**Hand-over after the customer visit: portable propane camp griddle with side burner**

The customer supplies campers who cook breakfast for a family from the car boot. They want one tabletop cooker with a griddle and an open burner beside it, which shuts and carries like a suitcase. Volume is 50,000 a year.

**Carrying**
- Shut, at most 600 x 480 x 170 mm over everything that sticks out; at most 11 kg without the cylinder.
- All loose parts except the cylinder travel inside and stay put however the case is held.
- The handle takes a jerk of twice the weight.

**Cooking**
- Flat griddle surface of at least 250 x 300 mm. It lifts out for washing, and its surface must survive being left empty on full flame.
- The open burner takes a pot 190 mm across. Griddle and burner each carry 5 kg.
- At least 2.2 kW heat input per burner, turning down to 0.7 kW or less.
- Grease drains to a removable catch holding at least 150 ml.

**Gas**
- It runs on one disposable 453 g propane cylinder with the CGA 600 connection (1 in-20 UNEF), about 100 x 200 mm. One cylinder lasts an hour with both burners full on.
- It lights without matches. Brushing against a control must not turn the gas on.

**Place of use**
- Outdoors on camp tables, often put away damp. It must not scorch a wooden table.
- It can be levelled by 10 mm at any corner, and stays level.
- The lid serves as a windbreak and stays open in an 8 m/s wind.

**The maker** is a general metal-goods factory with welding, machining, laser cutting, press brakes, presses, tube and wire work, enamelling, painting and an assembly line. It buys from foundries, forges, plastics and rubber moulders, spinners, extruders, spring makers, glass works and catalogue suppliers.

**Design reasoning**

**Fitting two fires into a shut case**

The size limit decides the layout first. I could put the open burner behind the griddle. At the brief's minimum that takes 250 mm of cooking floor, 14 mm of griddle walls and fillets, a 190 mm pot and 30 mm of knob: 484 mm before any case wall, against 480 allowed. The cook would also reach across one fire to the other. So they go side by side, griddle left and burner right, in a body 534 mm wide and 380 mm deep.

The griddle is 303 x 356 mm outside. Between its right wall and the right end panel there remain 211 mm for the pot. Heights stack up from the table: floor at 18 mm, heat shield at 52, burner axes at 65, griddle underside at 110, griddle rim at 142.5 and hood top at 148.5.

The gas regulator has to travel too. It stands 50 mm high, and there are 58 mm between shield and griddle, so it goes between the H burner and the centre panel, held by a spring clip and four tabs. Since it is the gas supply, nobody can light the cooker with it still in there.

**Heat, and its control**

A bought regulator drops the cylinder to 2.7 kPa. Propane then leaves a jet at √(2 x 2700 / 1.85) = 54 m/s. Through a 0.85 mm hole with a flow coefficient of 0.9 that is 0.051 g/s, or about 2.5 kW at 50 MJ/kg. Two such burners empty 453 g in about 75 minutes.

For the valves I weigh a screwed needle against a taper plug. A needle takes several turns and has no fixed low setting. The plug goes from off through full at 90 degrees to a stop at 140, where only a 0.4 mm bypass feeds the jet. Bypass and jet in series pass like a hole of 0.123 mm²; the 2 mm main port and jet pass like 0.558 mm². That is 4.5 to 1, so low is about 0.55 kW. At off, the stem's cross pin lies in a notch of the cap, and the knob must go in 2 mm before it turns.

Both valves are clamped on one 14 mm steel rail. A bracket behind its inlet carries the regulator's weight and tightening torque into the floor, past the valves.

Under the griddle, one straight tube on the knob's axis would leave the right edge 187 mm from any flame. An H burner with legs 120 mm apart brings that to 127 mm. Its 80 ports of 2 mm give 251 mm², or 10 W/mm². The H stays on the knob's axis so that jet and mixing tube lie in one line. That puts it 35.5 mm left of the griddle's middle, which leaves the plate's right edge cooler. The round burner has 36 ports of 2.8 mm round its rim. A piezo igniter feeds one needle at each burner across 4 mm.

**Plate, grate and grease**

Cast iron would suit the griddle, but 303 x 356 x 3.5 mm of floor alone weighs 1.7 kg more in iron than in aluminium, and takes 9.7 kg to 11.4. So it is die-cast A380. I estimate 360 to 420 °C for the empty plate on full flame, which rules out PTFE; it gets a sol-gel ceramic coat meant for 450 °C.

Two toes hook the griddle into the shield's left wall, and a sprung hook holds its right skirt. The hook's knob sits under the floor, so the user tips the case to release it. That comes before the meal, since the regulator lies under the griddle, and the hook can then stay turned aside until packing. Hooked again sooner, it would have the user tip the case with hot fat in the cup. So the floor is printed beside the knob, white on the powder coat: "Hook for carrying only. Empty the grease cup first." The user has it in view when releasing the hook, before there is any fat.

The grate is 5 mm stainless wire. With 50 N shared by its two inner bars, each 25 N over 97 mm between brace wires taken as firm supports, bending is 25 x 97 / 4 / 12.3 = 49 MPa. Its front pegs reach 28 mm below the ledge, while the shut hood lets it rise at most 21 mm, so it cannot jump out in the car.

Grease runs through a V spout into a drawn cup hanging in a recess of the rear wall. The cup travels in a tunnel on the floor, which stands up through a cut-out in the shield.

**A lid that is also a windbreak**

An 8 m/s wind puts about 38.4 Pa x 0.205 m² x 1.2 = 9.4 N on the hood. Friction hinges would have to hold 1.8 N·m for years among grease and heat. I prefer a folding stay of two links, which stops the hood at 97 degrees. Its knee is lifted 1.85 mm past centre, so a push towards shutting presses it against its stop. The leaning hood's weight draws it back towards straight; whether its wave washer resists that is still to be worked out; if it doesn't, the knee needs a spring to hold it up.

The stay acts only 44.5 mm from the hinge line, while the free edge is 385 mm away. I design for a 20 N bump at the edge: 20 x 385 / 44.5 = 173 N in the stay. That is too much for a 0.8 mm rear wall, so a 2 mm plate ties the stay's pivot to the left hinge. Hood, stay links, bracket and plate are S355; the hood is 1 mm thick.

Shut, the hood rests with its two forks on the hasps, and rubber T-handles pull it down with about 20 N each.

**Making and building 50,000**

At this volume dies pay. The base is one 0.8 mm DC01 sheet: front wall, floor and louvred rear wall. Like most of the smaller sheet parts it comes from progressive dies, which ask for one thickness, bend reliefs and holes clear of folds. End panels and hood are pressed, so they have sloping recesses and rounded corners. The case is powder coated; shield and burners are stainless, against heat and damp.

Handle, hasps, forks and knobs are moulded in PA6-GF30, with cored walls and draft. Valve bodies are forged brass, machined, with the taper seat ground last. Rail and grate are bent from tube and wire. I buy regulator, igniter, needles, screws, nuts, E-clips and washers.

Assembly starts with the base and its welded parts, then end panels, cup wall, drain guard and front fittings. The gas rail goes in complete with valves. The shield follows with its mounts and lock, then burners, feet, hood with stay and latches, and last regulator, griddle and grate.

**Against the brief**

- Size: met, 537 x 432 x 149 mm over hood, handle and hinges.
- Mass: met, 9.7 kg.
- Loose parts packed and held: each has its clip, lock or peg; shaking is to be tested. Missed for the grate, which drops up to 21 mm onto the hood when upside down; it needs a catch.
- Handle: 2 x 95 = 190 N, or 95 N a screw. Washers of 25 mm and ties through the shield spread it, but the thin front wall is to be tested.
- Griddle surface: met, 289 x 342 mm flat, less the spout, with 289 x 311 mm in front of it. It lifts out. Survival empty on full flame: to be tested, casting as well as coat.
- Pot: met, 211 mm of room.
- 5 kg on each: 49 MPa in the bars by calculation; the brace wires, the shield under the grate and the loaded griddle are to be tested.
- Heat: 2.5 kW and 0.55 kW by calculation, both to be tested.
- Grease: volume met, 210 ml up to the finger notches, which cost the cup its top 8 mm. Draining isn't shown, as the plate lies level; if fat pools in a test, the griddle's rear feet must be shorter.
- Cylinder: connection met through the regulator; 75 minutes by calculation.
- Lighting: a spark at both burners, to be tested.
- Accidental turning: met by the push-to-turn notch.
- Levelling: met, 12.5 mm at each foot with the stud still filling its nut; a spacer locks it.
- Table: 33 mm of air between shield and floor and 18 mm below the floor; to be tested.
- Damp: to be tested.
- Wind: 41 N in the stay by calculation; to be tested.

The weak spots are my own trades. With the H burner off centre, I estimate the empty plate's right edge 80 to 90 K cooler than its left. The customer has yet to say whether that will do; if not, the H must move right. With one stay and narrow hood flanges, the left flange should begin to yield at about 10 N backward or 15 N forward on the free edge, so the 20 N bump can leave a slight set. That flange must be widened, or a second stay added. The user must push the knee down before shutting the hood. The H burner has no sliding end, and its growth relies on slip under its screws. At 400 °C the 259 mm between them grow about 1.7 mm, while the holes give 1.5 mm, so the rear ones must become slots. The shield's edges are not hemmed, which calls for care when cleaning. Bare 0.6 mm sheet can cut a hand, so the flat blank is brushed on both sides until all its edges, slots included, are rounded, and only then bent. That adds a step to every shield, and the bent shield has yet to pass a sharp-edge test; any edge that fails must be hemmed or, at the slots, brushed again.

design.py (build123d, millimetres) builds the pieces and their assembly, and ends with product, the parts list, where each made piece names the folder of its shop programs. Its other words: bodies: what moves as one, the first standing still; joins: how the copies of a body hold; joints: a tree, each at 0 in the pose drawn; stops: copies that meet at the end of a range; loops: pins that close a linkage; springs: their two ends; cables: drawn only; order: each copy with the way it comes from, and how far; show: about six seconds of the product at work; carries: the load of its use; yearly: how many are made in a year; spec: the ratings, loads, sizes and flows of such a product; turn: leaves its place by turning. Part 1 of 3:

FILE: design.py
"""Portable propane camp griddle with side burner."""

from math import asin, cos, degrees, dist, pi, radians, sin, tan

from build123d import *


SUB, CUT = Mode.SUBTRACT, Mode.INTERSECT
UP = (Align.CENTER, Align.CENTER, Align.MIN)
SIDES = (-1, 1)

# Case; names that end in _X, _Y or _Z are places in the product
T, THIN, HOOD_T = 0.8, 0.6, 1  # outer sheet, inner sheet and hood
WIDTH, DEPTH, CORNER, LIP = 534, 380, 21, 4.5
BASE_Z, WALL_Z, TOP_Z, LEDGE_Z, BAFFLE_Z = 18, 96, 148.5, 92.5, 52
HOOD_GAP, HOOD_PROUD = 1.5, 2  # the shut hood clears the end panels' tops and overhangs the front wall
FLOOR_Z = BASE_Z + T
CLEAR, RIVET_HOLE, BOSS_D, BOSS_HOLE, BOSS_DEEP = 4.5, 4.2, 8, 3.4, 14.5  # holes for screws and rivets
WIDE, PEG_HOLE = 5.5, 7.5  # holes that take up the scatter of folded and welded pieces
STEP_Y, LEDGE_Y, SLOPE_Y = -181.6, -156, -128
PANEL_W, PANEL_H, PANEL_R, PANEL_RIM, PANEL_FLANGE = 377, TOP_Z - HOOD_T - HOOD_GAP - FLOOR_Z, CORNER - 2 * T, 3.5, 17
PANEL_X, PANEL_Z = WIDTH / 2 - T, FLOOR_Z + PANEL_H / 2
RECESS_W, RECESS_H, RECESS_R, RECESS_DEEP, RECESS_SLOPE = 350, 99, 7, 2.7, 35
PANEL_HEM, PANEL_HEM_Z = 8, WALL_Z + 1  # the hem's width, and where it ends
PANEL_SCREW_X, PANEL_SCREW_YS = 256, {-1: (-55, 45, 145), 1: (-145, 0, 145)}
LEDGE_SCREWS = [(x, -169) for x in (-256, -225, 0, 248)]
REAR_SCREW_XS, REAR_SCREW_Z = (-240, -115, 115, 240), 45.5
BAFFLE_LEFT, BAFFLE_RIGHT = -252.7, 262
TIE_WS, TIE_L, TIE_PAD_X = (9.6, 5.2), 250, 241  # flanges on the baffle's left and right wall
INSET_X, INSET_Y, INSET = -262.5, -118, (64, 56, 28)  # width, length, height
CENTRE_X, CENTRE_Y, CENTRE_LENGTH, CENTRE_SCREWS = 59, 17, 282, [(-8, -120), (-8, 120)]
LOUVRE_W, LOUVRE_ROOT, LOUVRE_H, LOUVRE_ANGLE = 26, 16, 7, 40
RELIEF_L, RELIEF_W = 3, 1  # at both ends of a louvre's fold
LOUVRES = [([(s * x, z - BASE_Z) for s in SIDES], (35, 0, count, 1)) for x, z, count in ((170, 60, 4), (170, 72, 5), (135, 84, 2))]  # three staggered rows a side
# Air slots as length and width, then groups as middles and grid
FLOOR_SLOT, FLOOR_SLOTS = (26, 9), [([(0, -105)], (28, 36, 13, 2)), ([(s * 150, 45) for s in SIDES], (50, 75, 4, 3))]
BAFFLE_SLOT, BAFFLE_SLOTS = (70, 10), [([(-135, 20), (159, 20)], (56, 170, 2, 2)), ([(0, 20)], (460, 85, 2, 3))]
FEET = [(x, y) for x in (-188, 188) for y in (-140, 140)]
FOOT_D, FOOT_H, FOOT_HOLE, SPACER_H = 50, 8.5, 11.1, 9.5
STUD_Z, TREADS, NUT_M8 = 7.3, 14, (8, 13, 6.8)

# Fittings on the front wall
HANDLE_Z, HANDLE_SPAN, HANDLE_GAP, HANDLE_OUT, HANDLE_SCREW_X = 77, 102, 31, 47, 64.5
HANDLE_WASHER = (25, 4.3, 1.5)  # spreads a screw's pull over the wall
# Sections of a handle post: height, inner and outer side, half width, chamfer; its foot has a land for the gate
POST = [(0, 0.6, 20.5, 17, 5), (2, 0.5, 20.5, 16.5, 5), (HANDLE_GAP, 0, 12, 11.5, 4), (42, 0.2, 9, 9.5, 3.5), (45.5, 0.3, 6.5, 8.2, 3), (HANDLE_OUT, 0.4, 3.5, 5.5, 1)]
POST_HOLLOW = [(0, 2.6, 18.5, 14.5, 3.5), (43.5, 3.1, 5.9, 6.5, 1.5)]
LATCH_X, LATCH_W, LATCH_GAP = 228.5, 50, 20
LATCH_OUT, LATCH_SCREW_X, LATCH_SLANT = 33, 19, 30
HASP_Z, FORK_Z, PIVOT_Z, PIVOT_OUT = 71, 110.5, 101, 24
HASP_UNDER, HASP_ROOT, HASP_TIP_OUT = 19, 4, 17.5
HASP_SLOT, HASP_BOSS, WALL = 12, 9.2, 2.6
FORK_FOOT, FORK_HEEL, BRIDGE_H = 20, 10.2, 11
HASP_TIP = FORK_Z - FORK_HEEL - HASP_Z - (HASP_TIP_OUT - HOOD_PROUD - BRIDGE_H) * tan(radians(LATCH_SLANT))  # the shut hood rests with its forks on the hasps
BULB_D, BULB_AT, GRIP_AT, STRETCH, EYE_D = 17.5, 27, 59, 2.5, 3.5
KNOB_X, KNOB_Z, KNOB_D, KNOB_H = 135.5, 65, 46, 24
KNOB_GAP, KNOB_RIBS, KNOB_SEAT = 5.5, 48, 8
DISH_D, DISH_DEEP, DISH_SIZE = 47, 2.4, (66, 51)
IGNITER_X, IGNITER_D, IGNITER_STROKE = -182, 18, 8

# Valves, measured along the axis from the body's face
CAP_H, CAP_WALL, CAP_SCREW, MOUNT_SCREW = 7, 2, 12.5, 14
TRACK_R, TRACK_DEEP = 9, 3
DISH_HOLES = [(11, (0, 0)), *[(WIDE, (s * MOUNT_SCREW, 0)) for s in SIDES], *[(7, (0, s * CAP_SCREW)) for s in SIDES]]
VALVE_Y = -DEPTH / 2 + 2 * T + DISH_DEEP + CAP_H
SEAT_D, SEAT_LENGTH, SEAT_TAPER, PORT_AT = 12, 24, 1 / 8, 17.5
NOSE_AT, NOSE_D, NOSE_L, NOSE_TAP = 46, 10, 10, 10
COLLAR_D, COLLAR_H, DRIVE_SLOT, GAS_WAY = 11, 4.5, 2.7, 4
PLUG_PORTS = [(78, 2), (125, 0.4)]  # angle and bore of main port and bypass
GROOVE_W, GROOVE_ANGLE, GROOVE_FLOOR = 0.4, 85, 4.2
STEM_D, STEM_LENGTH, STEM_FLAT, FLAT_LENGTH = 8, 38, 6, 12
KNURL_D = STEM_D - 0.3  # knurling raises the stem's end to its full size, so that the cap passes over it
PIN_D, PIN_L, PIN_TIP, VALVE_SPRING = 2.5, 12, 8.3, (5.6, 0.7, 9.5)
PIN_AT = CAP_WALL - CAP_H + PIN_D / 2
POCKETS = [(STEM_D + 0.2, 3.5), (6.2, VALVE_SPRING[2])]  # in the plug, for stem and spring
PUSH, HIGH, LOW = 2.5, 90, 140
JET_D, JET_BORE, JET_FLATS, JET_HEAD = 0.85, 3, 8, 4
JET_THREAD, JET_PITCH, JET_SHANK = 6, 0.75, 8
INLET_BORE, INLET_FLATS, INLET_HEX, INLET_THREAD, INLET_THREAD_END = 3.5, 15, 5, 12, 19
SPIGOT_D, SPIGOT_END, STUB_D, STUB_L = 6.5, 30, 11.8, 6
RAIL_D, RAIL_Y, RAIL_Z, RAIL_ENDS = 14, VALVE_Y + PORT_AT, 42, (-155, 231)
INLET_Y, INLET_Z, INLET_HOLE = -154.5, 51, 22
RAIL_PATH = [(RAIL_ENDS[0], 0, 0), (160, 0, 0), (200, INLET_Y - RAIL_Y, INLET_Z - RAIL_Z), (RAIL_ENDS[1], INLET_Y - RAIL_Y, INLET_Z - RAIL_Z)]
RAIL_DROP, SADDLE_W, SADDLE_LEGS, PILOT_D, PILOT_L = KNOB_Z - RAIL_Z, RAIL_D + 0.2, 2, 6, 2.5
GASKET_D, GASKET_T, GASKET_SEAT = 11, 2, 1.5
CLAMP_T, CLAMP_GAP, CLAMP_SCREW, CLAMP_TAP = 1.2, 0.4, 13, 7.5
RAIL_BRACKET_X, RAIL_BRACKET_T, RAIL_BRACKET_SCREWS = 220, 1.5, [(16, -5), (16, 23)]

# Burners
BEND_R = 42
MIXER_D, MIXER_WALL, MOUTH_Y, AIR_D, AIR_AT = 18, 0.8, -137, 10, 9
MIXER_BORE, SLEEVE_BORE = MIXER_D - 2 * MIXER_WALL, MIXER_D + 0.3
SLEEVE_END, SLEEVE_SCREW_AT, SLEEVE_SLOT, SLOT_FLOOR, SHUTTER = 1.8, 18, 3.4, 7.7, 45
TUBE_D, TUBE_LENGTH, TUBE_SPAN, TUBE_FLAT, TUBE_SCREW = 22, 275, 120, 18, 8
CROSS_Y, CROSS_W, CROSS_H, CROSS_L, CROSS_HOLE = 12.5, 15, 20, TUBE_SPAN - 10, 13
VENTURI_L, VENTURI_W, THROAT_D, SLEEVE_PILOT = CROSS_Y - CROSS_W / 2 - MOUTH_Y, 28, 11.5, 2.2
THROAT = [(26, MIXER_BORE), (42, THROAT_D), (50, THROAT_D), (115, MIXER_BORE)]  # distance from the mouth, and bore
PORT_D, PORT_PITCH, TUBE_PORTS, CROSS_PORTS = 2, 6, 31, 18
MOUNT_H = KNOB_Z - THIN - BAFFLE_Z
BURNER_X, BURNER_D, BURNER_H, BOWL_D, NECK_D, BURNER_ANGLE = 159, 84, 44, 75, 38, 18
FLANGE_R, CAP_HEM = BURNER_D / 2 - 1.5 * THIN, 2
RING_PORTS, RING_PORT_D, RING_PORT_AT = 36, 2.8, 36.8
NEEDLE_SCREW, SPARK_GAP = 12, 4
NEEDLES = [(PORT_PITCH / 2 - KNOB_X, 32), (BURNER_X + BOWL_D / 2 + SPARK_GAP + 1, 0)]
REGULATOR_X, REGULATOR_Y, REGULATOR_H, REGULATOR_TUBE, REGULATOR_SOCKET = -18, -98, 28, 8, 32
CLIP_Y, CLIP_PITCH, CLIP_STRIP = 10, 10, 0.5

# Griddle and its lock
GRIDDLE_W, GRIDDLE_L, GRIDDLE_H = 303, 356, 43.5
GRIDDLE_R, GRIDDLE_X, GRIDDLE_Z = 16, -100, 99
PLATE_AT, PLATE_T, FRONT_H, SWEEP_Y = 14.5, 3.5, 31.5, -75
SLOT_L, SLOT_H, SLOT_AT = 33, 6, 6.5
SPOUT_W, SPOUT_L, SPOUT_DROP, SPOUT_H = 60, 38, 9, 10.5
DRIP_W, DRIP_L = 49, 8  # the spout's lip
TOE_YS, TOE_W, TOE_L, TOE_DROP = (-90, 70), 30, 6, 15
LOCK_X, LOCK_Y, LOCK_D = 38, -45, 8
LOCK_LIFT, LOCK_END_Z, LOCK_FLATS, LOCK_WEB, HOOK_T = 4, 8, 7, 2, 1.5
LOCK_SOCKET = BASE_Z - LOCK_LIFT - LOCK_END_Z
HOOK_Z, CLIP_ZS, CLIP_T = GRIDDLE_Z + SLOT_AT - SLOT_H / 2, (28, 53), 0.9
LOCK_SPRING = (11, 1, BAFFLE_Z - THIN - CLIP_ZS[0] - CLIP_T)

# Grate, measured from the middle of its top wires
WIRE, WIRE_R, GRATE_Z, GRATE_W, GRATE_L = 5, 9, 124, 160, 353  # it drops between the front step and the rear flange with room for scatter and heat
LEG_Y, PEG_X, BRACE_X, BRACE_Y = GRATE_L / 2 - WIRE, 70, 94, 126
PEGS = [(BURNER_X + s * PEG_X, -LEG_Y) for s in SIDES]
LEG, PEG = 31, 60  # the pegs stay in the ledge when the grate falls against the shut hood
OUTER_BAR, INNER_BAR = (PEG_X, 48, 107.5, PEG), (37, 16.5, 113, LEG)  # x of legs and waist, half the waist, front leg

# Hood, hinges and stay
HINGE_X, HINGE_Z, HINGE_L = 231, 97, 56
LEAF_T, KNUCKLE_R, KNUCKLE_GAP, HINGE_HOLE = 1, 2.6, 0.4, (18, 11)
HINGE_Y, OPEN = DEPTH / 2 + KNUCKLE_R, 97
HOOD_W, HOOD_L, HOOD_FLANGE, HOOD_EDGE_Z = WIDTH + 4 * T, DEPTH + HOOD_PROUD, 5.5, 98
HEM_W, HEM_R, HEM_LEG = 522, 0.8, 2.2
RAMP_W, RAMP_Y, RAMP_DROP = 389, -29, 10
HOOD_NOTCH = (SPOUT_W + 16, 16, 8)  # width, height, radius
LINK_L, LINK_W, LINK_T, LINK_JOG = 53, 13, 1.5, 3
SHOULDER, WAVE_GAP, PIVOT_D, TAIL_D = LINK_T + 0.25, 0.75, 5, 3.5
STOP_AT, STOP_ANGLE, PAST_CENTRE = 19, 10, 2  # each link stops this many degrees past straight
PIVOT_HOLE, TAIL_HOLE = PIVOT_D + 0.3, TAIL_D + 0.2
STAY_FOOT_Z, STAY_HEAD = 138, (140, 137)  # pivots on the case and on the shut hood
STAY_SPACER, STAY_PLATE, STAY_PLATE_AT, STAY_PLATE_T = 2, (44, 11), 15, 2
STAY_X = 2 * T - PANEL_X + STAY_PLATE_T + STAY_SPACER
STAY_LEG_W, STAY_TAB_W, STAY_TAB_R = 12, 16, 3  # the stay plate's leg, and its tab on the rear wall
STAY_TAB_X, STAY_TAB_Z = STAY_TAB_W / 2 - HINGE_X - HINGE_HOLE[0], HINGE_Z - HINGE_HOLE[1]  # the tab's end, and its middle

# Cup recess: two wings folded in from the rear wall, the cup wall screwed to them, and the drain guard screwed to that
CUP_WALL_Y, CUP_WALL_TOP, NOTCH_W, WING_ANGLE, WING_LAP = 167, 90, 168, 45, 12
WING_L = ((DEPTH - T) / 2 - CUP_WALL_Y) / sin(radians(WING_ANGLE)) - T / tan(radians(WING_ANGLE))  # from its fold to the cup wall's
WING_SCREWS = [(6.5 - WING_L, z) for z in (35, 76)]
GUARD_DEEP, GUARD_FLANGE, GUARD_SCREW_X, GUARD_SCREW_Z = 18, 20, 53, 84

# Grease cup
CUP_W, CUP_L, CUP_H, CUP_NOTCH = 60, 118, 40, (30, 8)
HANGER_W, HANGER_H, HANGER_REACH, HANGER_Z = 40, 20, 8.5, 81
COMPARTMENT, CUP_LOCK_Z = (80.6, 120, 41.9), 68


def mirrored(points):
    """Points from one end to the middle, continued by their mirror image in x."""
    return [*points, *[(-x, *rest) for x, *rest in reversed(points)]]


def pattern(groups):
    return [Pos(middle) * spot for middles, grid in groups for middle in middles for spot in GridLocations(*grid).local_locations]


def sheet(points, t, radii=None):
    """Cross-section of bent sheet, from its mid-line and inside radii."""
    start, *corners = map(Vector, points)
    with BuildSketch() as sketch:
        with BuildLine():
            for corner, after, r in zip(corners, corners[1:], radii or [t] * len(corners)):
                come, go = (corner - start).normalized(), (after - corner).normalized()
                back = (r + t / 2) * tan(radians(come.get_angle(go) / 2))
                Line(start, corner - come * back)
                start = corner + go * back
                TangentArc(corner - come * back, start, tangent=come)
            Line(start, corners[-1])
        trace(line_width=t)
    return sketch.sketch


def outline(points, radii):
    """A polygon with a radius at each corner."""
    with BuildSketch() as sketch:
        Polygon(points)
        for point, r in zip(points, radii):
            if r:
                fillet(sketch.vertices().sort_by_distance(point)[0], r)
    return sketch.sketch


def turned(profile):
    """A solid about Z from (radius, height) points, or from a sketch of them."""
    with BuildPart() as part:
        with BuildSketch(Plane.XZ):
            Polygon(profile) if isinstance(profile, list) else add(profile)
        revolve(axis=Axis.Z)
    return part.part


def ring(outside, bore, length):
    return turned([(bore / 2, 0), (outside / 2, 0), (outside / 2, length), (bore / 2, length)])


def bent(points, radii, d, wall=0):
    """Wire or tube, from the corners and radii of its centre line."""
    with BuildPart() as part:
        with BuildLine() as path:
            FilletPolyline(points, radius=radii)
        with BuildSketch(Plane(points[0], z_dir=Vector(points[1]) - Vector(points[0]))):
            Circle(d / 2)
            if wall:
                Circle(d / 2 - wall, mode=SUB)
        sweep(path=path.wire())
    return part.part


# ---------------------------------------------------------------- Case


def wing_plane(side, z=0):
    """The middle of a wing's sheet, with the origin on its fold, X along it, Y up and Z into the case."""
    return Plane(Pos(side * NOTCH_W / 2, (DEPTH - T) / 2, z) * Rot(0, 0, side * WING_ANGLE) * Plane.XZ.location)


def wing():
    """The right side of the cup recess, folded in from the rear wall; its lower edge follows the base's corner."""
    plane, top, end = wing_plane(1, -BASE_Z), LEDGE_Z - 0.5, 1 - WING_L
    fold = Vector(NOTCH_W, DEPTH - T) / 2
    with BuildPart() as part:
        with BuildSketch(Plane.XY.offset(CORNER + 2)):
            add(sheet([fold + (2, 0), fold, fold + polar(-4, WING_ANGLE)], T))
        extrude(amount=top - BASE_Z - CORNER - 2)
        with BuildSketch(plane):
            Polygon((end, top), (end, BASE_Z + CORNER), (-2, BASE_Z + CORNER), (-2, top))
            with Locations((end, BASE_Z + CORNER)):
                Ellipse(-2 - end, CORNER - 2)
            add(outline([(end, top), (end, 0), (0, 0), (0, top)], [2]), mode=CUT)
            with Locations(WING_SCREWS):
                Circle(WIDE / 2, mode=SUB)
        extrude(amount=T / 2, both=True)
    return part.part


def louvre_reliefs():
    with BuildSketch() as reliefs, GridLocations(LOUVRE_ROOT + RELIEF_W, 0, 2, 1):
        SlotOverall(RELIEF_L, RELIEF_W, rotation=90)
    return reliefs.sketch


def base_sheet():
    """Front wall, floor and rear wall in one sheet; the origin is under the floor's middle."""
    x, y, top = (WIDTH - T) / 2, (DEPTH - T) / 2, WALL_Z - BASE_Z - T / 2
    ledge, knob = LEDGE_Z - THIN - T / 2 - BASE_Z, KNOB_Z - BASE_Z
    with BuildPart() as base:
        with BuildSketch(Plane.YZ):
            add(sheet([(LEDGE_Y - 5, ledge), (STEP_Y, ledge), (STEP_Y, top), (-y, top), (-y, T / 2), (y, T / 2), (y, top), (-STEP_Y, top)],
                        T, [T, T, T, CORNER - T, CORNER - T, T]))
        extrude(amount=PANEL_X - T, both=True)
        with Locations((0, 0, top)), GridLocations(2 * PANEL_X, 0, 2, 1):  # top edges and ledge clear the end panels
            Box(2 * PANEL_RIM + 0.6, DEPTH, 4 * T, mode=SUB)
            Box(2 * PANEL_RIM + 0.6, DEPTH - 2 * LIP, 14, mode=SUB)
        with Locations((STAY_X, DEPTH / 2, top)):  # the folding stay passes here, and the stay plate's tab on its way in
            Box(2 * (STAY_TAB_X + 2 - STAY_X), 4 * LIP, 4 * T, mode=SUB)
        # Lips that hold the end panels from outside
        with BuildSketch(Plane.XZ):
            add([sheet([(s * (x - 5), T / 2), (s * x, T / 2), (s * x, LIP)], T) for s in SIDES])
        extrude(amount=DEPTH / 2 - CORNER - 1, both=True)
        with BuildSketch(Plane.XY.offset(CORNER + 1)):
            add([sheet([(s * (x - 5), e * y), (s * x, e * y), (s * x, e * (DEPTH / 2 - LIP))], T) for s in SIDES for e in SIDES])
        extrude(amount=top - CORNER - 3.6)
        with BuildSketch(Plane.XZ.offset(DEPTH / 2)):
            with Locations([(s * KNOB_X, knob) for s in SIDES]):
                Circle(DISH_D / 2)
            with Locations((IGNITER_X, knob)):
                Circle(IGNITER_D / 2 + 0.2)
            with Locations([(s * HANDLE_SCREW_X, HANDLE_Z - BASE_Z) for s in SIDES], [(s * LATCH_X + e * LATCH_SCREW_X, HASP_Z - BASE_Z) for s in SIDES for e in SIDES]):
                Circle(CLEAR / 2)
        extrude(amount=-T, mode=SUB)
        with BuildSketch(Plane.XZ.offset(-DEPTH / 2)):
            with Locations(pattern(LOUVRES)):
                add(louvre_reliefs())
            with Locations([(x, REAR_SCREW_Z - BASE_Z) for x in REAR_SCREW_XS]):
                Circle(WIDE / 2)
            with Locations([(s * HINGE_X + e * HINGE_HOLE[0], HINGE_Z - HINGE_HOLE[1] - BASE_Z) for s in SIDES for e in SIDES]):
                Circle(RIVET_HOLE / 2)
        extrude(amount=T, mode=SUB)
        with BuildSketch():  # air slots and holes in the floor
            with Locations(pattern(FLOOR_SLOTS)):
                SlotOverall(*FLOOR_SLOT, rotation=90)
            with Locations(FEET, (BURNER_X, 0)):
                Circle(FOOT_HOLE / 2)
            with Locations((LOCK_X, LOCK_Y)):
                Circle(LOCK_D / 2 + 0.2)
            with Locations([(s * PANEL_SCREW_X, along) for s in SIDES for along in PANEL_SCREW_YS[s][::2]]):
                Circle(WIDE / 2)
            with Locations([(s * PANEL_SCREW_X, PANEL_SCREW_YS[s][1]) for s in SIDES]):  # the middle screw locates a panel fore and aft
                SlotOverall(WIDE + 0.5, CLEAR - 0.2)
            with Locations((RAIL_BRACKET_X, INLET_Y)), Locations(RAIL_BRACKET_SCREWS):
                Circle(WIDE / 2)
        extrude(amount=T, mode=SUB)
        with BuildSketch(Plane.XY.offset(ledge)):
            with Locations(LEDGE_SCREWS):
                Circle(CLEAR / 2)
            with Locations(PEGS):
                Circle(PEG_HOLE / 2)
        extrude(amount=T, both=True, mode=SUB)
        with Locations((INSET_X, INSET_Y)):  # notch for the inset panel
            Box(2 * INSET[1] - 4, INSET[0] - 4, 2 * LIP, align=UP, mode=SUB)
        with Locations((0, DEPTH / 2)):  # the cup recess
            Box(NOTCH_W + 2, DEPTH - 2 * CUP_WALL_Y - 2, TOP_Z, align=UP, mode=SUB)
        add([wing(), wing().mirror(Plane.YZ)])
    return base.part


def louvre_outline():
    """A blade as it is lanced, below its fold at the origin."""
    with BuildSketch() as blade:
        with BuildLine():
            shoulder = RadiusArc((LOUVRE_ROOT / 2, -1), (LOUVRE_W / 2, -LOUVRE_H), LOUVRE_H)
            Line(shoulder @ 0, (0, -1))
            Line(shoulder @ 1, (0, -LOUVRE_H))
            mirror(about=Plane.YZ)
        make_face()
    return blade.sketch

def make_base():
    # The louvres are lanced and bent outward, so their ends are open and not drawn shut
    with BuildPart() as louvre:
        with BuildSketch(Plane.YZ):
            add(sheet([(0, 2), (0, 0), polar(2, LOUVRE_ANGLE - 90)], T))
        extrude(amount=LOUVRE_ROOT / 2, both=True)
        with BuildSketch(Plane.XZ.rotated((LOUVRE_ANGLE, 0, 0))):
            add(louvre_outline())
            add(louvre_reliefs(), mode=SUB)
        extrude(amount=T / 2, both=True)
    with BuildPart() as base:
        add(base_sheet())
        with BuildSketch(Plane.XZ.offset(-DEPTH / 2)), Locations(pattern(LOUVRES)):
            add(louvre_outline())
            Rectangle(LOUVRE_ROOT, 2)
        extrude(amount=T, mode=SUB)
        with Locations([(spot.position.X, (DEPTH - T) / 2, spot.position.Y) for spot in pattern(LOUVRES)]):
            add(louvre)
    return base.part

def panel_screws(side):
    """The holes in an end panel's floor flange."""
    return [(-side * along, FLOOR_Z + T / 2 - PANEL_Z, PANEL_X - PANEL_SCREW_X) for along in PANEL_SCREW_YS[side]]


def panel_outline(inset, mode=Mode.ADD):
    return RectangleRounded(PANEL_W - 2 * inset, PANEL_H - 2 * inset, PANEL_R - inset, mode=mode)


def panel_form(inset, draft=0):
    """The solid that an end panel's sheet wraps, with the pressed recess; Z points into the case."""
    with BuildPart() as form:
        with BuildSketch(Plane.XY.offset(inset)):
            panel_outline(inset)
        extrude(amount=PANEL_FLANGE - inset, taper=-draft)
        fillet(form.edges().group_by(Axis.Z)[0], 3 * T - inset)
        with BuildSketch(Plane.XY.offset(inset)):
            grow = inset * tan(radians(RECESS_SLOPE / 2))
            RectangleRounded(RECESS_W + 2 * grow, RECESS_H + 2 * grow, RECESS_R + grow)
        extrude(amount=RECESS_DEEP, taper=90 - RECESS_SLOPE, mode=SUB)
    return form.part


def hem_zone():
    """What lies outside the hem's edge, above the base's walls."""
    with BuildPart() as zone:
        with BuildSketch():
            Polygon(mirrored([(DEPTH, PANEL_HEM_Z - PANEL_Z), (DEPTH, TOP_Z)]))
            panel_outline(PANEL_HEM, SUB)
        extrude(amount=2 * PANEL_FLANGE, both=True)
    return zone.part


def panel_hem(side):
    # Border and hem, pressed flat on each other along the top and round both corners; the two layers are one solid
    low = PANEL_HEM_Z - PANEL_Z
    with BuildPart() as hem:
        with BuildSketch():
            panel_outline(0)
        extrude(amount=2 * T)
        fillet(hem.edges().filter_by(Plane.XY), T - 0.05)
        with BuildSketch(Plane.XY.offset(T)) as single:  # what stays one layer; the hem's edge is coined down to it
            panel_outline(PANEL_HEM)
            Polygon(mirrored([(DEPTH, -TOP_Z), (DEPTH, low + 0.2)]))
            fillet(single.vertices().filter_by_position(Axis.Y, low, low + 1).sort_by(Axis.X)[1:3], 4)
            if side < 0:  # the hem widens under the stay's plate
                with Locations((STAY_FOOT[0] + STAY_PLATE_AT, STAY_FOOT_Z - STAY_PLATE[1] / 2 - PANEL_Z)):
                    add(outline(mirrored([(STAY_PLATE[0] / 2 + up, up) for up in (0, PANEL_HEM)]), [3, 0, 0, 3]), mode=SUB)
        extrude(amount=T + 0.1, taper=-55, mode=SUB)
        with BuildSketch():
            RectangleRounded(RECESS_W + T, RECESS_H + T, RECESS_R)
            Polygon(mirrored([(DEPTH, -TOP_Z), (DEPTH, low)]))
        extrude(amount=T, mode=SUB)
    return hem.part


def end_panel(side):
    first, (middle, floor, _), last = panel_screws(side)
    with BuildPart() as panel:
        add(panel_form(0))
        add(panel_form(T), mode=SUB)
        with BuildSketch(Plane.XY.offset(PANEL_RIM)):  # below the hem, a low rim seats it in the base
            Rectangle(DEPTH, TOP_Z)
            with Locations((middle, floor)):  # floor flange
                Rectangle(dist(first, last) + 24, 4, mode=SUB)
        extrude(amount=PANEL_FLANGE, mode=SUB)
        add(hem_zone(), mode=SUB)
        add(panel_hem(side))
        with Locations(panel_screws(side)):
            Cylinder(CLEAR / 2, 2, rotation=(90, 0, 0), mode=SUB)
    return panel.part


def make_right_panel():
    with BuildPart() as panel:
        add(end_panel(1))
        with Locations((-INLET_Y, INLET_Z - PANEL_Z)):
            Hole(INLET_HOLE / 2)
    return panel.part


def make_left_panel():
    with BuildPart() as panel:
        add(end_panel(-1))
        with Locations((STAY_FOOT[0], STAY_FOOT[1] - PANEL_Z)):  # pivot of the stay
            Hole(TAIL_HOLE / 2)
        with Locations((INSET_Y, FLOOR_Z - PANEL_Z)):  # notch at the inset panel
            Box(INSET[0] - 4, 2 * INSET[2] - 4, 10, mode=SUB)
        with Locations((PANEL_W / 2, STAY_TAB_Z - PANEL_Z, 2 * T)):  # the rim is trimmed low for the stay plate's tab
            Box(10, 2 * (PANEL_HEM_Z - STAY_TAB_Z), PANEL_RIM, align=UP, mode=SUB)
    return panel.part


def folded_box(width, length, height):
    # A tunnel with floor flanges, open at y = 0 and shut at y = -length
    x, z = (width - THIN) / 2, height - THIN / 2
    with BuildPart() as box:
        with BuildSketch(Plane.XZ):
            add(sheet(mirrored([(x + 12, THIN / 2), (x, THIN / 2), (x, z)]), THIN))
        extrude(amount=length - 2)
        with BuildSketch(Plane.YZ):
            add(sheet([(5 - length, z), (THIN / 2 - length, z), (THIN / 2 - length, 0.5)], THIN))
        extrude(amount=x - 2, both=True)
    return box.part


def make_compartment():
    return folded_box(*COMPARTMENT)


def make_inset_panel():
    return folded_box(*INSET)


def make_cup_wall():
    """The back of the recess where the cup hangs under the spout; its flanges lap the wings from inside."""
    plane = wing_plane(1, -FLOOR_Z).offset(T)
    fold, end = (tuple(plane.from_local_coords((along - WING_L, 0)))[:2] for along in (0, WING_LAP))
    height = LEDGE_Z - FLOOR_Z
    with BuildPart() as wall:
        with BuildSketch():
            add(sheet([(0, CUP_WALL_Y), fold, end], T))
        extrude(amount=CUP_WALL_TOP - FLOOR_Z)
        with BuildSketch(Plane.XZ.offset(-CUP_WALL_Y)), Locations((fold[0] + WING_LAP - 2, 0)):  # the flange clears the base's corner
            RectangleRounded(2 * WING_LAP, 6, 1)
        extrude(amount=WING_LAP, both=True, mode=SUB)
        fillet(wall.edges().filter_by(Axis((0, 0, 0), plane.z_dir)).group_by(Axis.X)[-1], 3)
        with Locations(plane), Locations(WING_SCREWS):
            Hole(CLEAR / 2, 2)
        mirror(about=Plane.YZ)
        with BuildSketch(Plane.YZ.offset(SPOUT_W / 2)):  # shelf and rear stop for the griddle's right foot
            stop = GRIDDLE_L / 2 + 1.5 * T
            add(sheet([(CUP_WALL_Y, height - 5), (CUP_WALL_Y, height - T / 2), (stop, height - T / 2), (stop, height + 5.5)], T))
        extrude(amount=21)
        with BuildSketch(Plane.XZ.offset(-CUP_WALL_Y)):
            RectangleRounded(COMPARTMENT[0] + 1, 2 * COMPARTMENT[2] + 1, 1)
            with Locations((0, height)):  # takes the cup's hanger
                RectangleRounded(HANGER_W + 4, 2 * (LEDGE_Z - HANGER_Z), 2)
            with Locations((0, CUP_LOCK_Z - FLOOR_Z)):
                Circle(TAIL_HOLE / 2)
            with Locations([(s * GUARD_SCREW_X, GUARD_SCREW_Z - FLOOR_Z) for s in SIDES]):
                Circle(WIDE / 2)
        extrude(amount=T, both=True, mode=SUB)
    return wall.part


def make_drain_guard():
    """Stands over the compartment, and keeps the flames from the grease at the cup wall's notch; the origin is between its screws."""
    x, m, low = (COMPARTMENT[0] - THIN) / 2, THIN / 2, FLOOR_Z + COMPARTMENT[2] + 0.5
    with BuildPart() as guard:
        with BuildSketch(Plane.XY.offset(low - GUARD_SCREW_Z)):
            add(sheet(mirrored([(x + GUARD_FLANGE, -m), (x, -m), (x, m - GUARD_DEEP)]), THIN))
        extrude(amount=CUP_WALL_TOP - low)
        fillet(guard.edges().filter_by(Axis.Y).filter_by(lambda e: abs(e.center().X) > GUARD_SCREW_X), 2)
        with GridLocations(2 * GUARD_SCREW_X, 0, 2, 1):
            Cylinder(CLEAR / 2, 2, rotation=(90, 0, 0), mode=SUB)
    return guard.part


def dish_form():
    r = DISH_D / 2
    return turned(sheet([(0, DISH_DEEP + T / 2), (r - 3, DISH_DEEP + T / 2), (r, T / 2), (2 * r, T / 2)], T, [2 * T] * 2))


def make_dish():
    # The recess behind a knob, which carries the valve; a piece of its own
    with BuildPart() as dish:
        add(dish_form())
        with BuildSketch():
            RectangleRounded(*DISH_SIZE, 4)
            for d, spot in DISH_HOLES:
                with Locations(spot):
                    Circle(d / 2, mode=SUB)
        extrude(amount=5, mode=CUT)
    return dish.part


def make_baffle():
    # Heat shield under the burners; the origin is on its floor
    m, top, back = THIN / 2, LEDGE_Z - BAFFLE_Z - THIN / 2, DEPTH / 2 - T - THIN / 2
    left, right, nest = BAFFLE_LEFT + m, BAFFLE_RIGHT - m, REGULATOR_SOCKET / 2 + 0.5 + m
    with BuildPart() as baffle:
        with BuildSketch(Plane.YZ.offset(left + 3 * m)):
            add(sheet([(STEP_Y + 1.5, top), (LEDGE_Y, top), (SLOPE_Y, -m), (back, -m), (back, -12.5)], THIN))
        extrude(amount=right - left - 6 * m)
        with Locations((0, SLOPE_Y + 3 - 30)), GridLocations(2 * (TIE_PAD_X - 1.5) + 60, 0, 2, 1):
            Box(60, 60, 100, mode=SUB)
        for s, x, w in zip(SIDES, (left, right), TIE_WS):  # ties from the side walls to the ledge's outer screws take the handle's pull
            with BuildSketch(Plane.XZ.offset(3 - LEDGE_Y)):
                add(sheet([(x, top - 14), (x, top), (x - w, top)], THIN))
            extrude(amount=-TIE_L)
            with BuildSketch(Plane.XY.offset(top)):
                inner, outer = sorted((x - w, x - 3 * m), key=abs)
                pad = [(inner, SLOPE_Y), (inner, LEDGE_Y + 7 + 12 * s), (s * TIE_PAD_X, LEDGE_Y - 5), (s * TIE_PAD_X, STEP_Y + 1.5), (outer, STEP_Y + 1.5), (outer, SLOPE_Y)]
                add(outline(pad, [0, 1, 2, 2, 2]))
            extrude(amount=m, both=True)
        with BuildSketch(Plane.XZ.offset(-SLOPE_Y - 3)):
            add([sheet([(x - s * 5, -m), (x, -m), (x, top - 3 * m)], THIN) for s, x in zip(SIDES, (left, right))])
        extrude(amount=SLOPE_Y + 1 - GRIDDLE_L / 2)
        with BuildSketch(Plane.XZ.offset(-GRIDDLE_L / 2 - 2)):  # shelf for the griddle's rear left foot
            add(sheet([(left, top - 5), (left, top), (left + 20, top)], THIN))
        extrude(amount=30)
        with BuildSketch(Plane.YZ.offset(left)), Locations([(y, GRIDDLE_Z - TOE_DROP + 1.5 - BAFFLE_Z) for y in TOE_YS]):
            RectangleRounded(TOE_W + 1.5, 4.5, 0.5)
        extrude(amount=1, both=True, mode=SUB)
        with Locations([(x, back, REAR_SCREW_Z - BAFFLE_Z) for x in REAR_SCREW_XS]):
            Cylinder(CLEAR / 2, 2, rotation=(90, 0, 0), mode=SUB)
        with BuildSketch():
            with Locations(pattern(BAFFLE_SLOTS)):
                SlotOverall(*BAFFLE_SLOT, rotation=90)
            with Locations(NEEDLES):
                Circle(3.75)
            with Locations((LOCK_X, LOCK_Y)):
                Circle(LOCK_D / 2 + 0.2)
            with Locations(LEDGE_SCREWS, (BURNER_X, 0)):
                Circle(WIDE / 2)
            with Locations([(x, y + NEEDLE_SCREW) for x, y in NEEDLES], [(CENTRE_X + x, CENTRE_Y + y) for x, y in CENTRE_SCREWS]):
                Circle(CLEAR / 2)
            with Locations((REGULATOR_X, CLIP_Y)), GridLocations(0, CLIP_PITCH, 1, 2):
                Circle(1.6)
            with Locations(PEGS):
                Circle(PEG_HOLE / 2)
            with Locations((REGULATOR_X, REGULATOR_Y)), PolarLocations(nest / 2, 4):
                RectangleRounded(nest + 4, 13, 0.5)
            x, front = COMPARTMENT[0] / 2 + 4, CUP_WALL_Y - COMPARTMENT[1] - 3
            Polygon(mirrored([(x, front), (x, CUP_WALL_Y - 3), (NOTCH_W / 2 + 19, CUP_WALL_Y - 3), (NOTCH_W / 2 + 19, DEPTH)]))
        extrude(amount=50, both=True, mode=SUB)
        with BuildSketch(*[Pos(REGULATOR_X, REGULATOR_Y) * spot * Plane.XZ.location for spot in PolarLocations(nest, 4).local_locations]):
            add(sheet([(4, -m), (0, -m), (0, 9)], THIN))  # four tabs nest the stowed regulator's socket
        extrude(amount=5, both=True)
        with BuildSketch(Plane.XZ.offset(6 - CUP_WALL_Y)):  # legs that stand on the compartment's flanges and carry the grate
            add([sheet([(s * (x + 2), -m), (s * (x - 3 * m), -m), (s * (x - 3 * m), FLOOR_Z + THIN - BAFFLE_Z)], THIN) for s in SIDES])
        extrude(amount=COMPARTMENT[1] - 6)
        slope = Plane((0, SLOPE_Y, -m), x_dir=(1, 0, 0), z_dir=(0, top + m, SLOPE_Y - LEDGE_Y))
        with Locations(slope, Pos(0, SLOPE_Y - 14)), GridLocations(2 * KNOB_X, 0, 2, 1):  # windows for the valves
            Box(34, 64, 4, mode=SUB)
    return baffle.part


def make_centre_panel():
    top = WALL_Z - BAFFLE_Z
    with BuildPart() as panel:
        with BuildSketch(Plane.XZ):
            add(sheet([(-14, THIN / 2), (0, THIN / 2), (0, top), (-6, top)], THIN))
        extrude(amount=CENTRE_LENGTH / 2, both=True)
        with Locations(CENTRE_SCREWS):
            Hole(CLEAR / 2, 2)
    return panel.part


def make_foot():
    with BuildPart() as foot:
        Cylinder(FOOT_D / 2, FOOT_H, align=UP)
        fillet(foot.edges().filter_by(GeomType.CIRCLE), 1.5)
        with Locations((0, 0, FOOT_H / 2)), PolarLocations(FOOT_D / 2 + 0.2, TREADS):
            Box(2, 2, 2 * FOOT_H, rotation=(-45, 0, 45), mode=SUB)
        with Locations(Pos(0, 0, STUD_Z) * Rot(180, 0, 0)):
            add(make_stud(), mode=SUB)
    return foot.part


def make_spacer():
    # A hollow hand wheel moulded round a nut; it clears the rivet nut's head and bears on the floor
    r, recess, under = FOOT_D / 2, SPACER_H - 1.7, SPACER_H - WALL
    with BuildPart() as spacer:
        add(turned(outline([(4.3, 0), (10.3, 0), (10.5, under), (r - 3, under), (r - 2.8, 0), (r, 0), (r - 0.2, SPACER_H), (8.2, SPACER_H), (8, recess), (4.5, recess)], [0, 0, 1, 1, 0, 0, 1])))
        with PolarLocations(r + 1.2, TREADS):
            Cone(2, 2.3, SPACER_H, align=UP, mode=SUB)
        add(nut(*NUT_M8), mode=SUB)
    return spacer.part


# ---------------------------------------------------------------- Front fittings; Z points out of the wall


def post(sections):
    with BuildPart() as part:
        for z, inner, outer, half, bevel in sections:
            with BuildSketch(Plane((HANDLE_SPAN / 2, 0, z))):
                Polygon((inner, -half), (outer - bevel, -half), (outer, bevel - half), (outer, half - bevel), (outer - bevel, half), (inner, half))
        loft(ruled=True)
    return part.part


def make_handle():
    with BuildPart() as hollow:  # each post is cored round its screw boss
        add(post(POST_HOLLOW))
        with BuildSketch(), Locations((HANDLE_SCREW_X + BOSS_D / 2, 0)):
            SlotOverall(2 * BOSS_D, BOSS_D)
        extrude(amount=HANDLE_OUT, taper=-0.6, mode=SUB)
    with BuildPart() as handle:
        add(post(POST))
        add(hollow, mode=SUB)
        with Locations((HANDLE_SCREW_X, 0)):
            add(boss_hole(BOSS_DEEP), mode=SUB)
        mirror(about=Plane.YZ)
        with BuildSketch(Plane.YZ):  # the bar
            add(outline(mirrored([(8.5, HANDLE_GAP), (8.1, HANDLE_OUT - 1)]), [0, 3.5, 3.5]))
            for n in range(1, 4):  # its grip ribs are steps, which leave the mould
                Polygon(mirrored([(9.55 - 0.3 * n, HANDLE_GAP), (9.5 - 0.3 * n, HANDLE_GAP + 2 * n)]))
            add(outline(mirrored([(6, HANDLE_GAP), (5.6, HANDLE_OUT - 3.5)]), [0, 1.5, 1.5]), mode=SUB)  # hollow from behind
        extrude(amount=HANDLE_SPAN / 2 + 2, both=True)
    return handle.part


def drafted(side, plan, plane):
    """A plan that rises from the plane with draft, cut to a side outline (up, out)."""
    with BuildPart() as block:
        with BuildSketch(plane):
            Polygon(plan)
        extrude(amount=46, taper=0.75)
        with BuildSketch(Plane.YZ):
            Polygon(side)
        extrude(amount=LATCH_W, both=True, mode=CUT)
    return block.part


def boss_hole(depth):
    return turned([(0, 0), (BOSS_HOLE / 2, 0), (BOSS_HOLE / 2 - depth / 100, depth), (0, depth)])


def bulb_socket():
    seat = Pos(0, PIVOT_Z - BULB_AT - STRETCH - HASP_Z, PIVOT_OUT) * Rot(90, 0, 0)
    return seat * turned([(0, 0), (BULB_D / 2 + 0.25, 0), (BULB_D / 2 + 1, 22), (0, 22)])


def make_hasp():
    """Two prongs that slant up to meet the fork, with a socket under them for the latch's bulb."""
    k, x, slot, out = tan(radians(LATCH_SLANT)), LATCH_W / 2, HASP_SLOT / 2, LATCH_OUT
    under = Plane((0, -HASP_UNDER, 0), x_dir=(-1, 0, 0), z_dir=(0, 1, 0))
    with BuildPart() as hollow:  # each prong is cored from below, round its screw boss
        add(drafted([(-2 * HASP_UNDER, 0), (HASP_ROOT - 3, 0), (HASP_ROOT - 3 + 20 * k, 20), (HASP_TIP - 4.6, 20.4), (HASP_TIP - 12, out), (-2 * HASP_UNDER, out)],
                    [(slot + WALL, WALL), (x - WALL, WALL), (x - WALL, out - WALL - 3), (x - WALL - 3, out - WALL), (slot + 6, out - WALL), (slot + 6, 19), (slot + WALL, 15)], under))
        with BuildSketch(Plane.ZX.offset(-BOSS_D / 2)), Locations((0, -x)):
            RectangleRounded(2 * HASP_BOSS, 2 * (x - LATCH_SCREW_X) + BOSS_D, 1.5)
        extrude(amount=HASP_TIP, taper=-0.75, mode=SUB)
        mirror(about=Plane.YZ)
    with BuildPart() as hasp:
        add(drafted([(-HASP_UNDER, 0), (HASP_ROOT, 0), (HASP_ROOT + 17 * k, 17), (HASP_TIP, HASP_TIP_OUT), (HASP_TIP - (out - HASP_TIP_OUT) * k, out), (3, out), (26 * k - HASP_UNDER, 28.4), (-HASP_UNDER, 2.4)],
                    mirrored([(x, -2), (x, out - 4.5), (x - 4.5, out), (slot, out), (slot, 3.5)]), under))
        with Locations(under * Pos(0, 2.4) * Rot(LATCH_SLANT, 0, 0)), GridLocations(LATCH_W, 0, 2, 1):
            Box(3, 80, 3, rotation=(0, 45, 0), mode=SUB)
        add(hollow, mode=SUB)
        with BuildSketch(Plane.XY.offset(4)):
            Polygon(mirrored([(slot, HASP_TIP - 9), (LATCH_GAP / 2, HASP_TIP - 6), (LATCH_GAP / 2 + 0.3, HASP_TIP + 6)]))
        extrude(amount=out, mode=SUB)
        add(bulb_socket(), mode=SUB)
        with GridLocations(2 * LATCH_SCREW_X, 0, 2, 1):
            add(boss_hole(HASP_BOSS + 1), mode=SUB)
    return hasp.part


def make_fork():
    k, x, y, gap = tan(radians(LATCH_SLANT)), LATCH_W / 2, FORK_FOOT / 2, LATCH_GAP / 2
    with BuildPart() as hollow:  # cored from the hood's side, round two screw bosses
        add(drafted([(-y, 0), (y - 1, 0), (y - 1 - 19 * k, 19), (-y, 19)], mirrored([(x - WALL, WALL - y), (x - WALL, y - WALL)]), Plane.XY))
        with BuildSketch(Plane.XZ):
            Polygon(mirrored([(gap + WALL, 20), (gap + WALL - 0.3, 0)]))
        extrude(amount=10, both=True, mode=SUB)
        with GridLocations(2 * LATCH_SCREW_X, 0, 2, 1):
            Cone(BOSS_D / 2, BOSS_D / 2 + 0.3, 20, align=UP, mode=SUB)
        add(drafted([(-y, 0), (y - 1, 0), (y - 1 - (BRIDGE_H - WALL) * k, BRIDGE_H - WALL), (-y, BRIDGE_H - WALL)], mirrored([(gap, WALL - y), (gap, y - WALL)]), Plane.XY))
        with BuildSketch(), Locations((0, -y - 5.3)), GridLocations(x + gap, 0, 2, 1):  # the ears' tips are cored too
            RectangleRounded(9.5, 4.6, 1.5)
        extrude(amount=LATCH_OUT - 3, taper=0.75)
    with BuildPart() as fork:
        add(drafted([(-y, 0), (y, 0), (y - 0.05, 3.5), (y - 26 * k, 29.5), (-y - 1, LATCH_OUT), (-y - 7, LATCH_OUT), (-FORK_HEEL - 19 * k, BRIDGE_H + 19), (-FORK_HEEL, BRIDGE_H)],
                    mirrored([(x, -25), (x, 15)]), Plane.XY))
        with BuildSketch(Plane.XZ):
            Polygon(mirrored([(gap, BRIDGE_H), (gap + 0.3, LATCH_OUT + 1), (x - 4.5, LATCH_OUT + 1), (x, LATCH_OUT - 3.5), (x, LATCH_OUT + 2)]))
        extrude(amount=25, both=True, mode=SUB)
        add(hollow, mode=SUB)
        with Locations([Pos(0, PIVOT_Z - FORK_Z, PIVOT_OUT) * Rot(0, s * 90, 0) for s in SIDES]):
            Cone(1.95, 2.2, x, align=UP, mode=SUB)
        with GridLocations(2 * LATCH_SCREW_X, 0, 2, 1):
            add(boss_hole(BOSS_DEEP), mode=SUB)
    return fork.part

def make_t_handle():
    """Rubber draw latch; its eye is tight on the pin, at the origin."""
    with BuildPart() as latch:
        with BuildSketch(), Locations((0, -GRIP_AT)):
            Ellipse(32, 9)
            Rectangle(52, 20, mode=CUT)
        extrude(amount=7, both=True)
        chamfer(latch.edges(), 2.5)
        with Locations(Rot(90, 0, 0)):
            add(turned(outline([(0, 0), (5, 0), (5, BULB_AT), (BULB_D / 2, BULB_AT), (BULB_D / 2, BULB_AT + 5), (5, BULB_AT + 9), (5, GRIP_AT), (0, GRIP_AT)], [0, 0, 0.8, 1, 3, 1])))
        Cylinder(7, LATCH_GAP - 1, rotation=(0, 90, 0))
        Cylinder(EYE_D / 2, LATCH_GAP, rotation=(0, 90, 0), mode=SUB)
    return latch.part

def make_knob():
    r, inside = KNOB_D / 2, KNOB_H - 2.5
    with BuildPart() as knob:
        add(turned(outline([(0, inside - KNOB_SEAT), (6, inside - KNOB_SEAT), (6.2, inside), (16.5, inside), (r - 3.1, 15.5), (r - 2.7, 0), (r, 0), (r - 0.3, 18), (17.75, KNOB_H), (0, KNOB_H)],
                           [0, 0, 1, 1, 2, 0, 0, 4])))
        with PolarLocations(r + 0.3, KNOB_RIBS):
            Cone(0.9, 1.25, 19, align=UP, mode=SUB)
        with Locations(Pos(0, 20, 21.2) * Rot(-50, 0, 0)):  # the pointer notch
            Box(12, 14, 2.4, mode=SUB)
        with BuildSketch(Plane.XY.offset(inside)):  # the stem's flat drives it, and the stem's knurl bites in
            Circle(KNURL_D / 2 - 0.02)
            split(bisect_by=Plane.XZ.offset(STEM_FLAT - STEM_D / 2), keep=Keep.BOTTOM)
        extrude(amount=-KNOB_SEAT, mode=SUB)
    return knob.part


# ---------------------------------------------------------------- Gas rail and valves


def seat_r(depth):
    return (SEAT_D - depth * SEAT_TAPER) / 2


def plug_r(depth):
    return seat_r(depth) - 0.015  # the film of grease


def make_rail():
    with BuildPart() as rail:
        add(bent(RAIL_PATH, BEND_R, RAIL_D, 1))
        with GridLocations(2 * KNOB_X, 0, 2, 1):
            Cylinder(PILOT_D / 2 + 0.1, RAIL_D, align=UP, mode=SUB)
    return rail.part


def make_rail_bracket():
    """Stands on the floor behind the inlet, and keeps the regulator's weight and torque off the valves."""
    m, axis = RAIL_BRACKET_T / 2, INLET_Z - FLOOR_Z
    with BuildPart() as bracket:
        with BuildSketch(Plane.XZ):
            add(sheet([(0, 2 * axis), (0, m), (26, m)], RAIL_BRACKET_T))
        extrude(amount=40, both=True)
        with BuildSketch(Plane.YZ):
            add(outline([(-13, axis + 13), (10, axis + 13), (31, 10), (31, 0), (-13, 0)], [8, 8, 8]))
            with Locations((0, axis)):
                Circle(RAIL_D / 2 + 0.1, mode=SUB)
        extrude(amount=30, both=True, mode=CUT)
        fillet(bracket.edges().filter_by(Axis.Z).group_by(Axis.X)[-1], 3)
        with Locations(RAIL_BRACKET_SCREWS):
            Hole(CLEAR / 2)
    return bracket.part


def make_rail_plug():
    return turned(outline([(0, -2), (RAIL_D / 2, -2), (RAIL_D / 2, 0), (STUB_D / 2, 0), (STUB_D / 2, 5), (0, 5)], [0, 0.5, 0, 0, 0.5]))


def make_inlet():
    """Spigot for the O-ring in the regulator's collar, which screws onto the M12 x 1 thread."""
    stub, major, spigot = STUB_D / 2, INLET_THREAD / 2, SPIGOT_D / 2
    with BuildPart() as inlet:
        add(turned([(0, -STUB_L), (stub - 0.5, -STUB_L), (stub, 0.5 - STUB_L), (stub, INLET_HEX), (major - 0.8, INLET_HEX), (major - 0.8, INLET_HEX + 2), (major, INLET_HEX + 2),
                    (major, INLET_THREAD_END - 1), (major - 1, INLET_THREAD_END), (spigot, INLET_THREAD_END), (spigot, SPIGOT_END - 1), (spigot - 0.5, SPIGOT_END), (0, SPIGOT_END)]))
        with BuildSketch():
            RegularPolygon(INLET_FLATS / 2, 6, major_radius=False)
        extrude(amount=INLET_HEX)
        Hole(INLET_BORE / 2)
    return inlet.part


def valve_forging():
    """The valve's body before machining: barrel, nose, two ears, and a boss and web toward the rail."""
    with BuildPart() as body:
        add(turned([(0, -2.2), (8.5, -0.8), (8.5, 28), (5.5, 32), (5.5, NOSE_AT + 0.8), (0, NOSE_AT + 1.8)]))
        with BuildSketch(Plane.YZ), Locations((0, 3.6)):
            RectangleRounded(2 * CAP_SCREW + 8, 8.8, 1)
        extrude(amount=3.5, both=True, taper=4)
        with Locations(Pos(0, 0, PORT_AT) * Rot(-90, 0, 0)):
            add(turned([(0, 0), (8, 0), (8, RAIL_DROP - 4.2), (0, RAIL_DROP - 3.2)]))
        with BuildSketch(Plane.YZ), Locations((0.8, PORT_AT)):
            RectangleRounded(RAIL_DROP + SADDLE_LEGS, 2 * CLAMP_SCREW + 7, 1, align=(Align.MIN, Align.CENTER))
        extrude(amount=4, both=True, taper=4)
    return body.part


def make_valve_body():
    core = (JET_THREAD - JET_PITCH) / 2
    with BuildPart() as body:
        add(valve_forging())
        add(turned([(seat_r(0), 0), (30, 0), (30, NOSE_AT - NOSE_L), (NOSE_D / 2, NOSE_AT - NOSE_L), (NOSE_D / 2, NOSE_AT), (JET_THREAD / 2, NOSE_AT),
                    (JET_THREAD / 2, NOSE_AT - NOSE_TAP), (core, NOSE_AT - NOSE_TAP), (core, SEAT_LENGTH), (seat_r(SEAT_LENGTH), SEAT_LENGTH)]), mode=CUT)
        with Locations(Pos(0, RAIL_DROP - RAIL_D / 2, PORT_AT) * Rot(-90, 0, 0)):  # the saddle straddles the rail, and its pilot enters the rail's hole
            Box(20, SADDLE_W, RAIL_D, align=UP, mode=SUB)
            with Locations((0, 0, -GASKET_SEAT)):
                Cylinder(GASKET_D / 2 + 0.5, GASKET_SEAT, align=UP, mode=SUB)
                Cylinder(PILOT_D / 2, GASKET_SEAT + PILOT_L, align=UP)
            Hole(GAS_WAY / 2, RAIL_DROP - RAIL_D / 2)
            with Locations((0, 0, RAIL_D / 2 + SADDLE_LEGS)):
                Box(20, 40, 2, align=UP, mode=SUB)
                with GridLocations(0, 2 * CLAMP_SCREW, 1, 2):
                    Hole(1.5, CLAMP_TAP)
        with GridLocations(0, 2 * CAP_SCREW, 1, 2):
            Hole(1.5, 9)
    return body.part


def make_valve_gasket():
    """Lies round the pilot, hollowed to the rail, which squeezes it by a quarter before it meets the saddle."""
    with BuildPart() as gasket:
        add(ring(GASKET_D, PILOT_D, GASKET_T + 2.3))
        with Locations((0, 0, GASKET_T + RAIL_D / 2)):
            Cylinder(RAIL_D / 2, 2 * GASKET_D, rotation=(0, 90, 0), mode=SUB)
    return gasket.part


def make_valve_clamp():
    """Draws the rail into a valve's saddle; the origin is on the rail's axis."""
    ear, apex = SADDLE_LEGS + CLAMP_GAP + CLAMP_T / 2, (RAIL_D + CLAMP_T) / 2 / cos(pi / 4)
    with BuildPart() as clamp:
        with BuildSketch(Plane.YZ):
            add(sheet([(-CLAMP_SCREW - 4.5, ear), (ear - apex, ear), (0, apex), (apex - ear, ear), (CLAMP_SCREW + 4.5, ear)], CLAMP_T, [CLAMP_T, RAIL_D / 2, CLAMP_T]))
        extrude(amount=7, both=True)
        fillet(clamp.edges().filter_by(Axis.Z).filter_by(lambda e: abs(e.center().Y) > CLAMP_SCREW), 2)
        with GridLocations(0, 2 * CLAMP_SCREW, 1, 2):
            Hole(1.7)
    return clamp.part


def make_valve_plug():
    """Taper plug: the main port is open at HIGH, a fading groove meters the gas from there on, and the bypass alone feeds LOW. The stem's pin drives it by the slot."""
    end = SEAT_LENGTH - 1
    with BuildPart() as plug:
        add(turned([(0, -COLLAR_H), (COLLAR_D / 2, -COLLAR_H), (COLLAR_D / 2, 1), (plug_r(1), 1), (plug_r(end), end), (GAS_WAY / 2, end), (GAS_WAY / 2, PORT_AT - 3), (0, PORT_AT - 4.2)]))
        with Locations((0, 0, -COLLAR_H)):
            for d, floor in POCKETS:
                Cylinder(d / 2, COLLAR_H + floor, align=UP, mode=SUB)
        with Locations(Rot(0, 0, GROOVE_ANGLE) * Pos(0, GROOVE_FLOOR + 1, PORT_AT)):
            Box(SEAT_D, 2, GROOVE_W, mode=SUB)
        for angle, d in PLUG_PORTS:
            with Locations(Pos(0, 0, PORT_AT) * Rot(0, 0, angle)):
                Cylinder(d / 2, SEAT_D, rotation=(-90, 0, 0), align=UP, mode=SUB)
        with Locations((COLLAR_D / 2, 0, -COLLAR_H)):
            Box(COLLAR_D, DRIVE_SLOT, COLLAR_H + 0.5, align=UP, mode=SUB)
    return plug.part


def make_valve_stem():
    with BuildPart() as stem:
        r, seat, step = STEM_D / 2, KNURL_D / 2, FLAT_LENGTH - STEM_LENGTH
        add(turned([(0, 0), (r, 0), (r, step), (seat, step), (seat, 0.5 - STEM_LENGTH), (seat - 0.5, -STEM_LENGTH), (0, -STEM_LENGTH)]))
        with Locations((0, STEM_FLAT, -STEM_LENGTH)):
            Box(2 * STEM_D, STEM_D, FLAT_LENGTH, align=UP, mode=SUB)
        with Locations((0, 0, PIN_AT)):
            Cylinder(PIN_D / 2, STEM_D, rotation=(0, 90, 0), mode=SUB)
    return stem.part


def cap_casting():
    """Its track lets the stem's pin turn as far as LOW; a notch in the track locks it at off."""
    with BuildPart() as cap:
        with BuildSketch():
            Circle(TRACK_R + CAP_WALL)
            SlotOverall(2 * MOUNT_SCREW + 9, 9)
            SlotOverall(2 * CAP_SCREW + 8, 8, rotation=90)
        extrude(amount=-CAP_H, taper=1.5)
        with BuildSketch():
            Polygon([(0, 0), *[polar(2 * TRACK_R, -LOW * k / 3) for k in range(4)]])
            with PolarLocations(TRACK_R, 2, 0, -2 * LOW):
                Rectangle(2 * TRACK_R, PIN_D + 0.05)
            Circle(TRACK_R, mode=CUT)
        extrude(amount=-TRACK_DEEP, mode=SUB)
        with BuildSketch():
            Circle(COLLAR_D / 2 + 0.4)
            Rectangle(TRACK_R - 0.15, PIN_D + 0.4, align=(Align.MIN, Align.CENTER))
        extrude(amount=CAP_WALL - CAP_H, taper=2, mode=SUB)
    return cap.part


def make_valve_cap():
    with BuildPart() as cap:
        add(cap_casting())
        Hole(STEM_D / 2 + 0.1)
        with GridLocations(2 * MOUNT_SCREW, 0, 2, 1):
            Hole(2)
        with GridLocations(0, 2 * CAP_SCREW, 1, 2):
            Hole(1.7)
    return cap.part
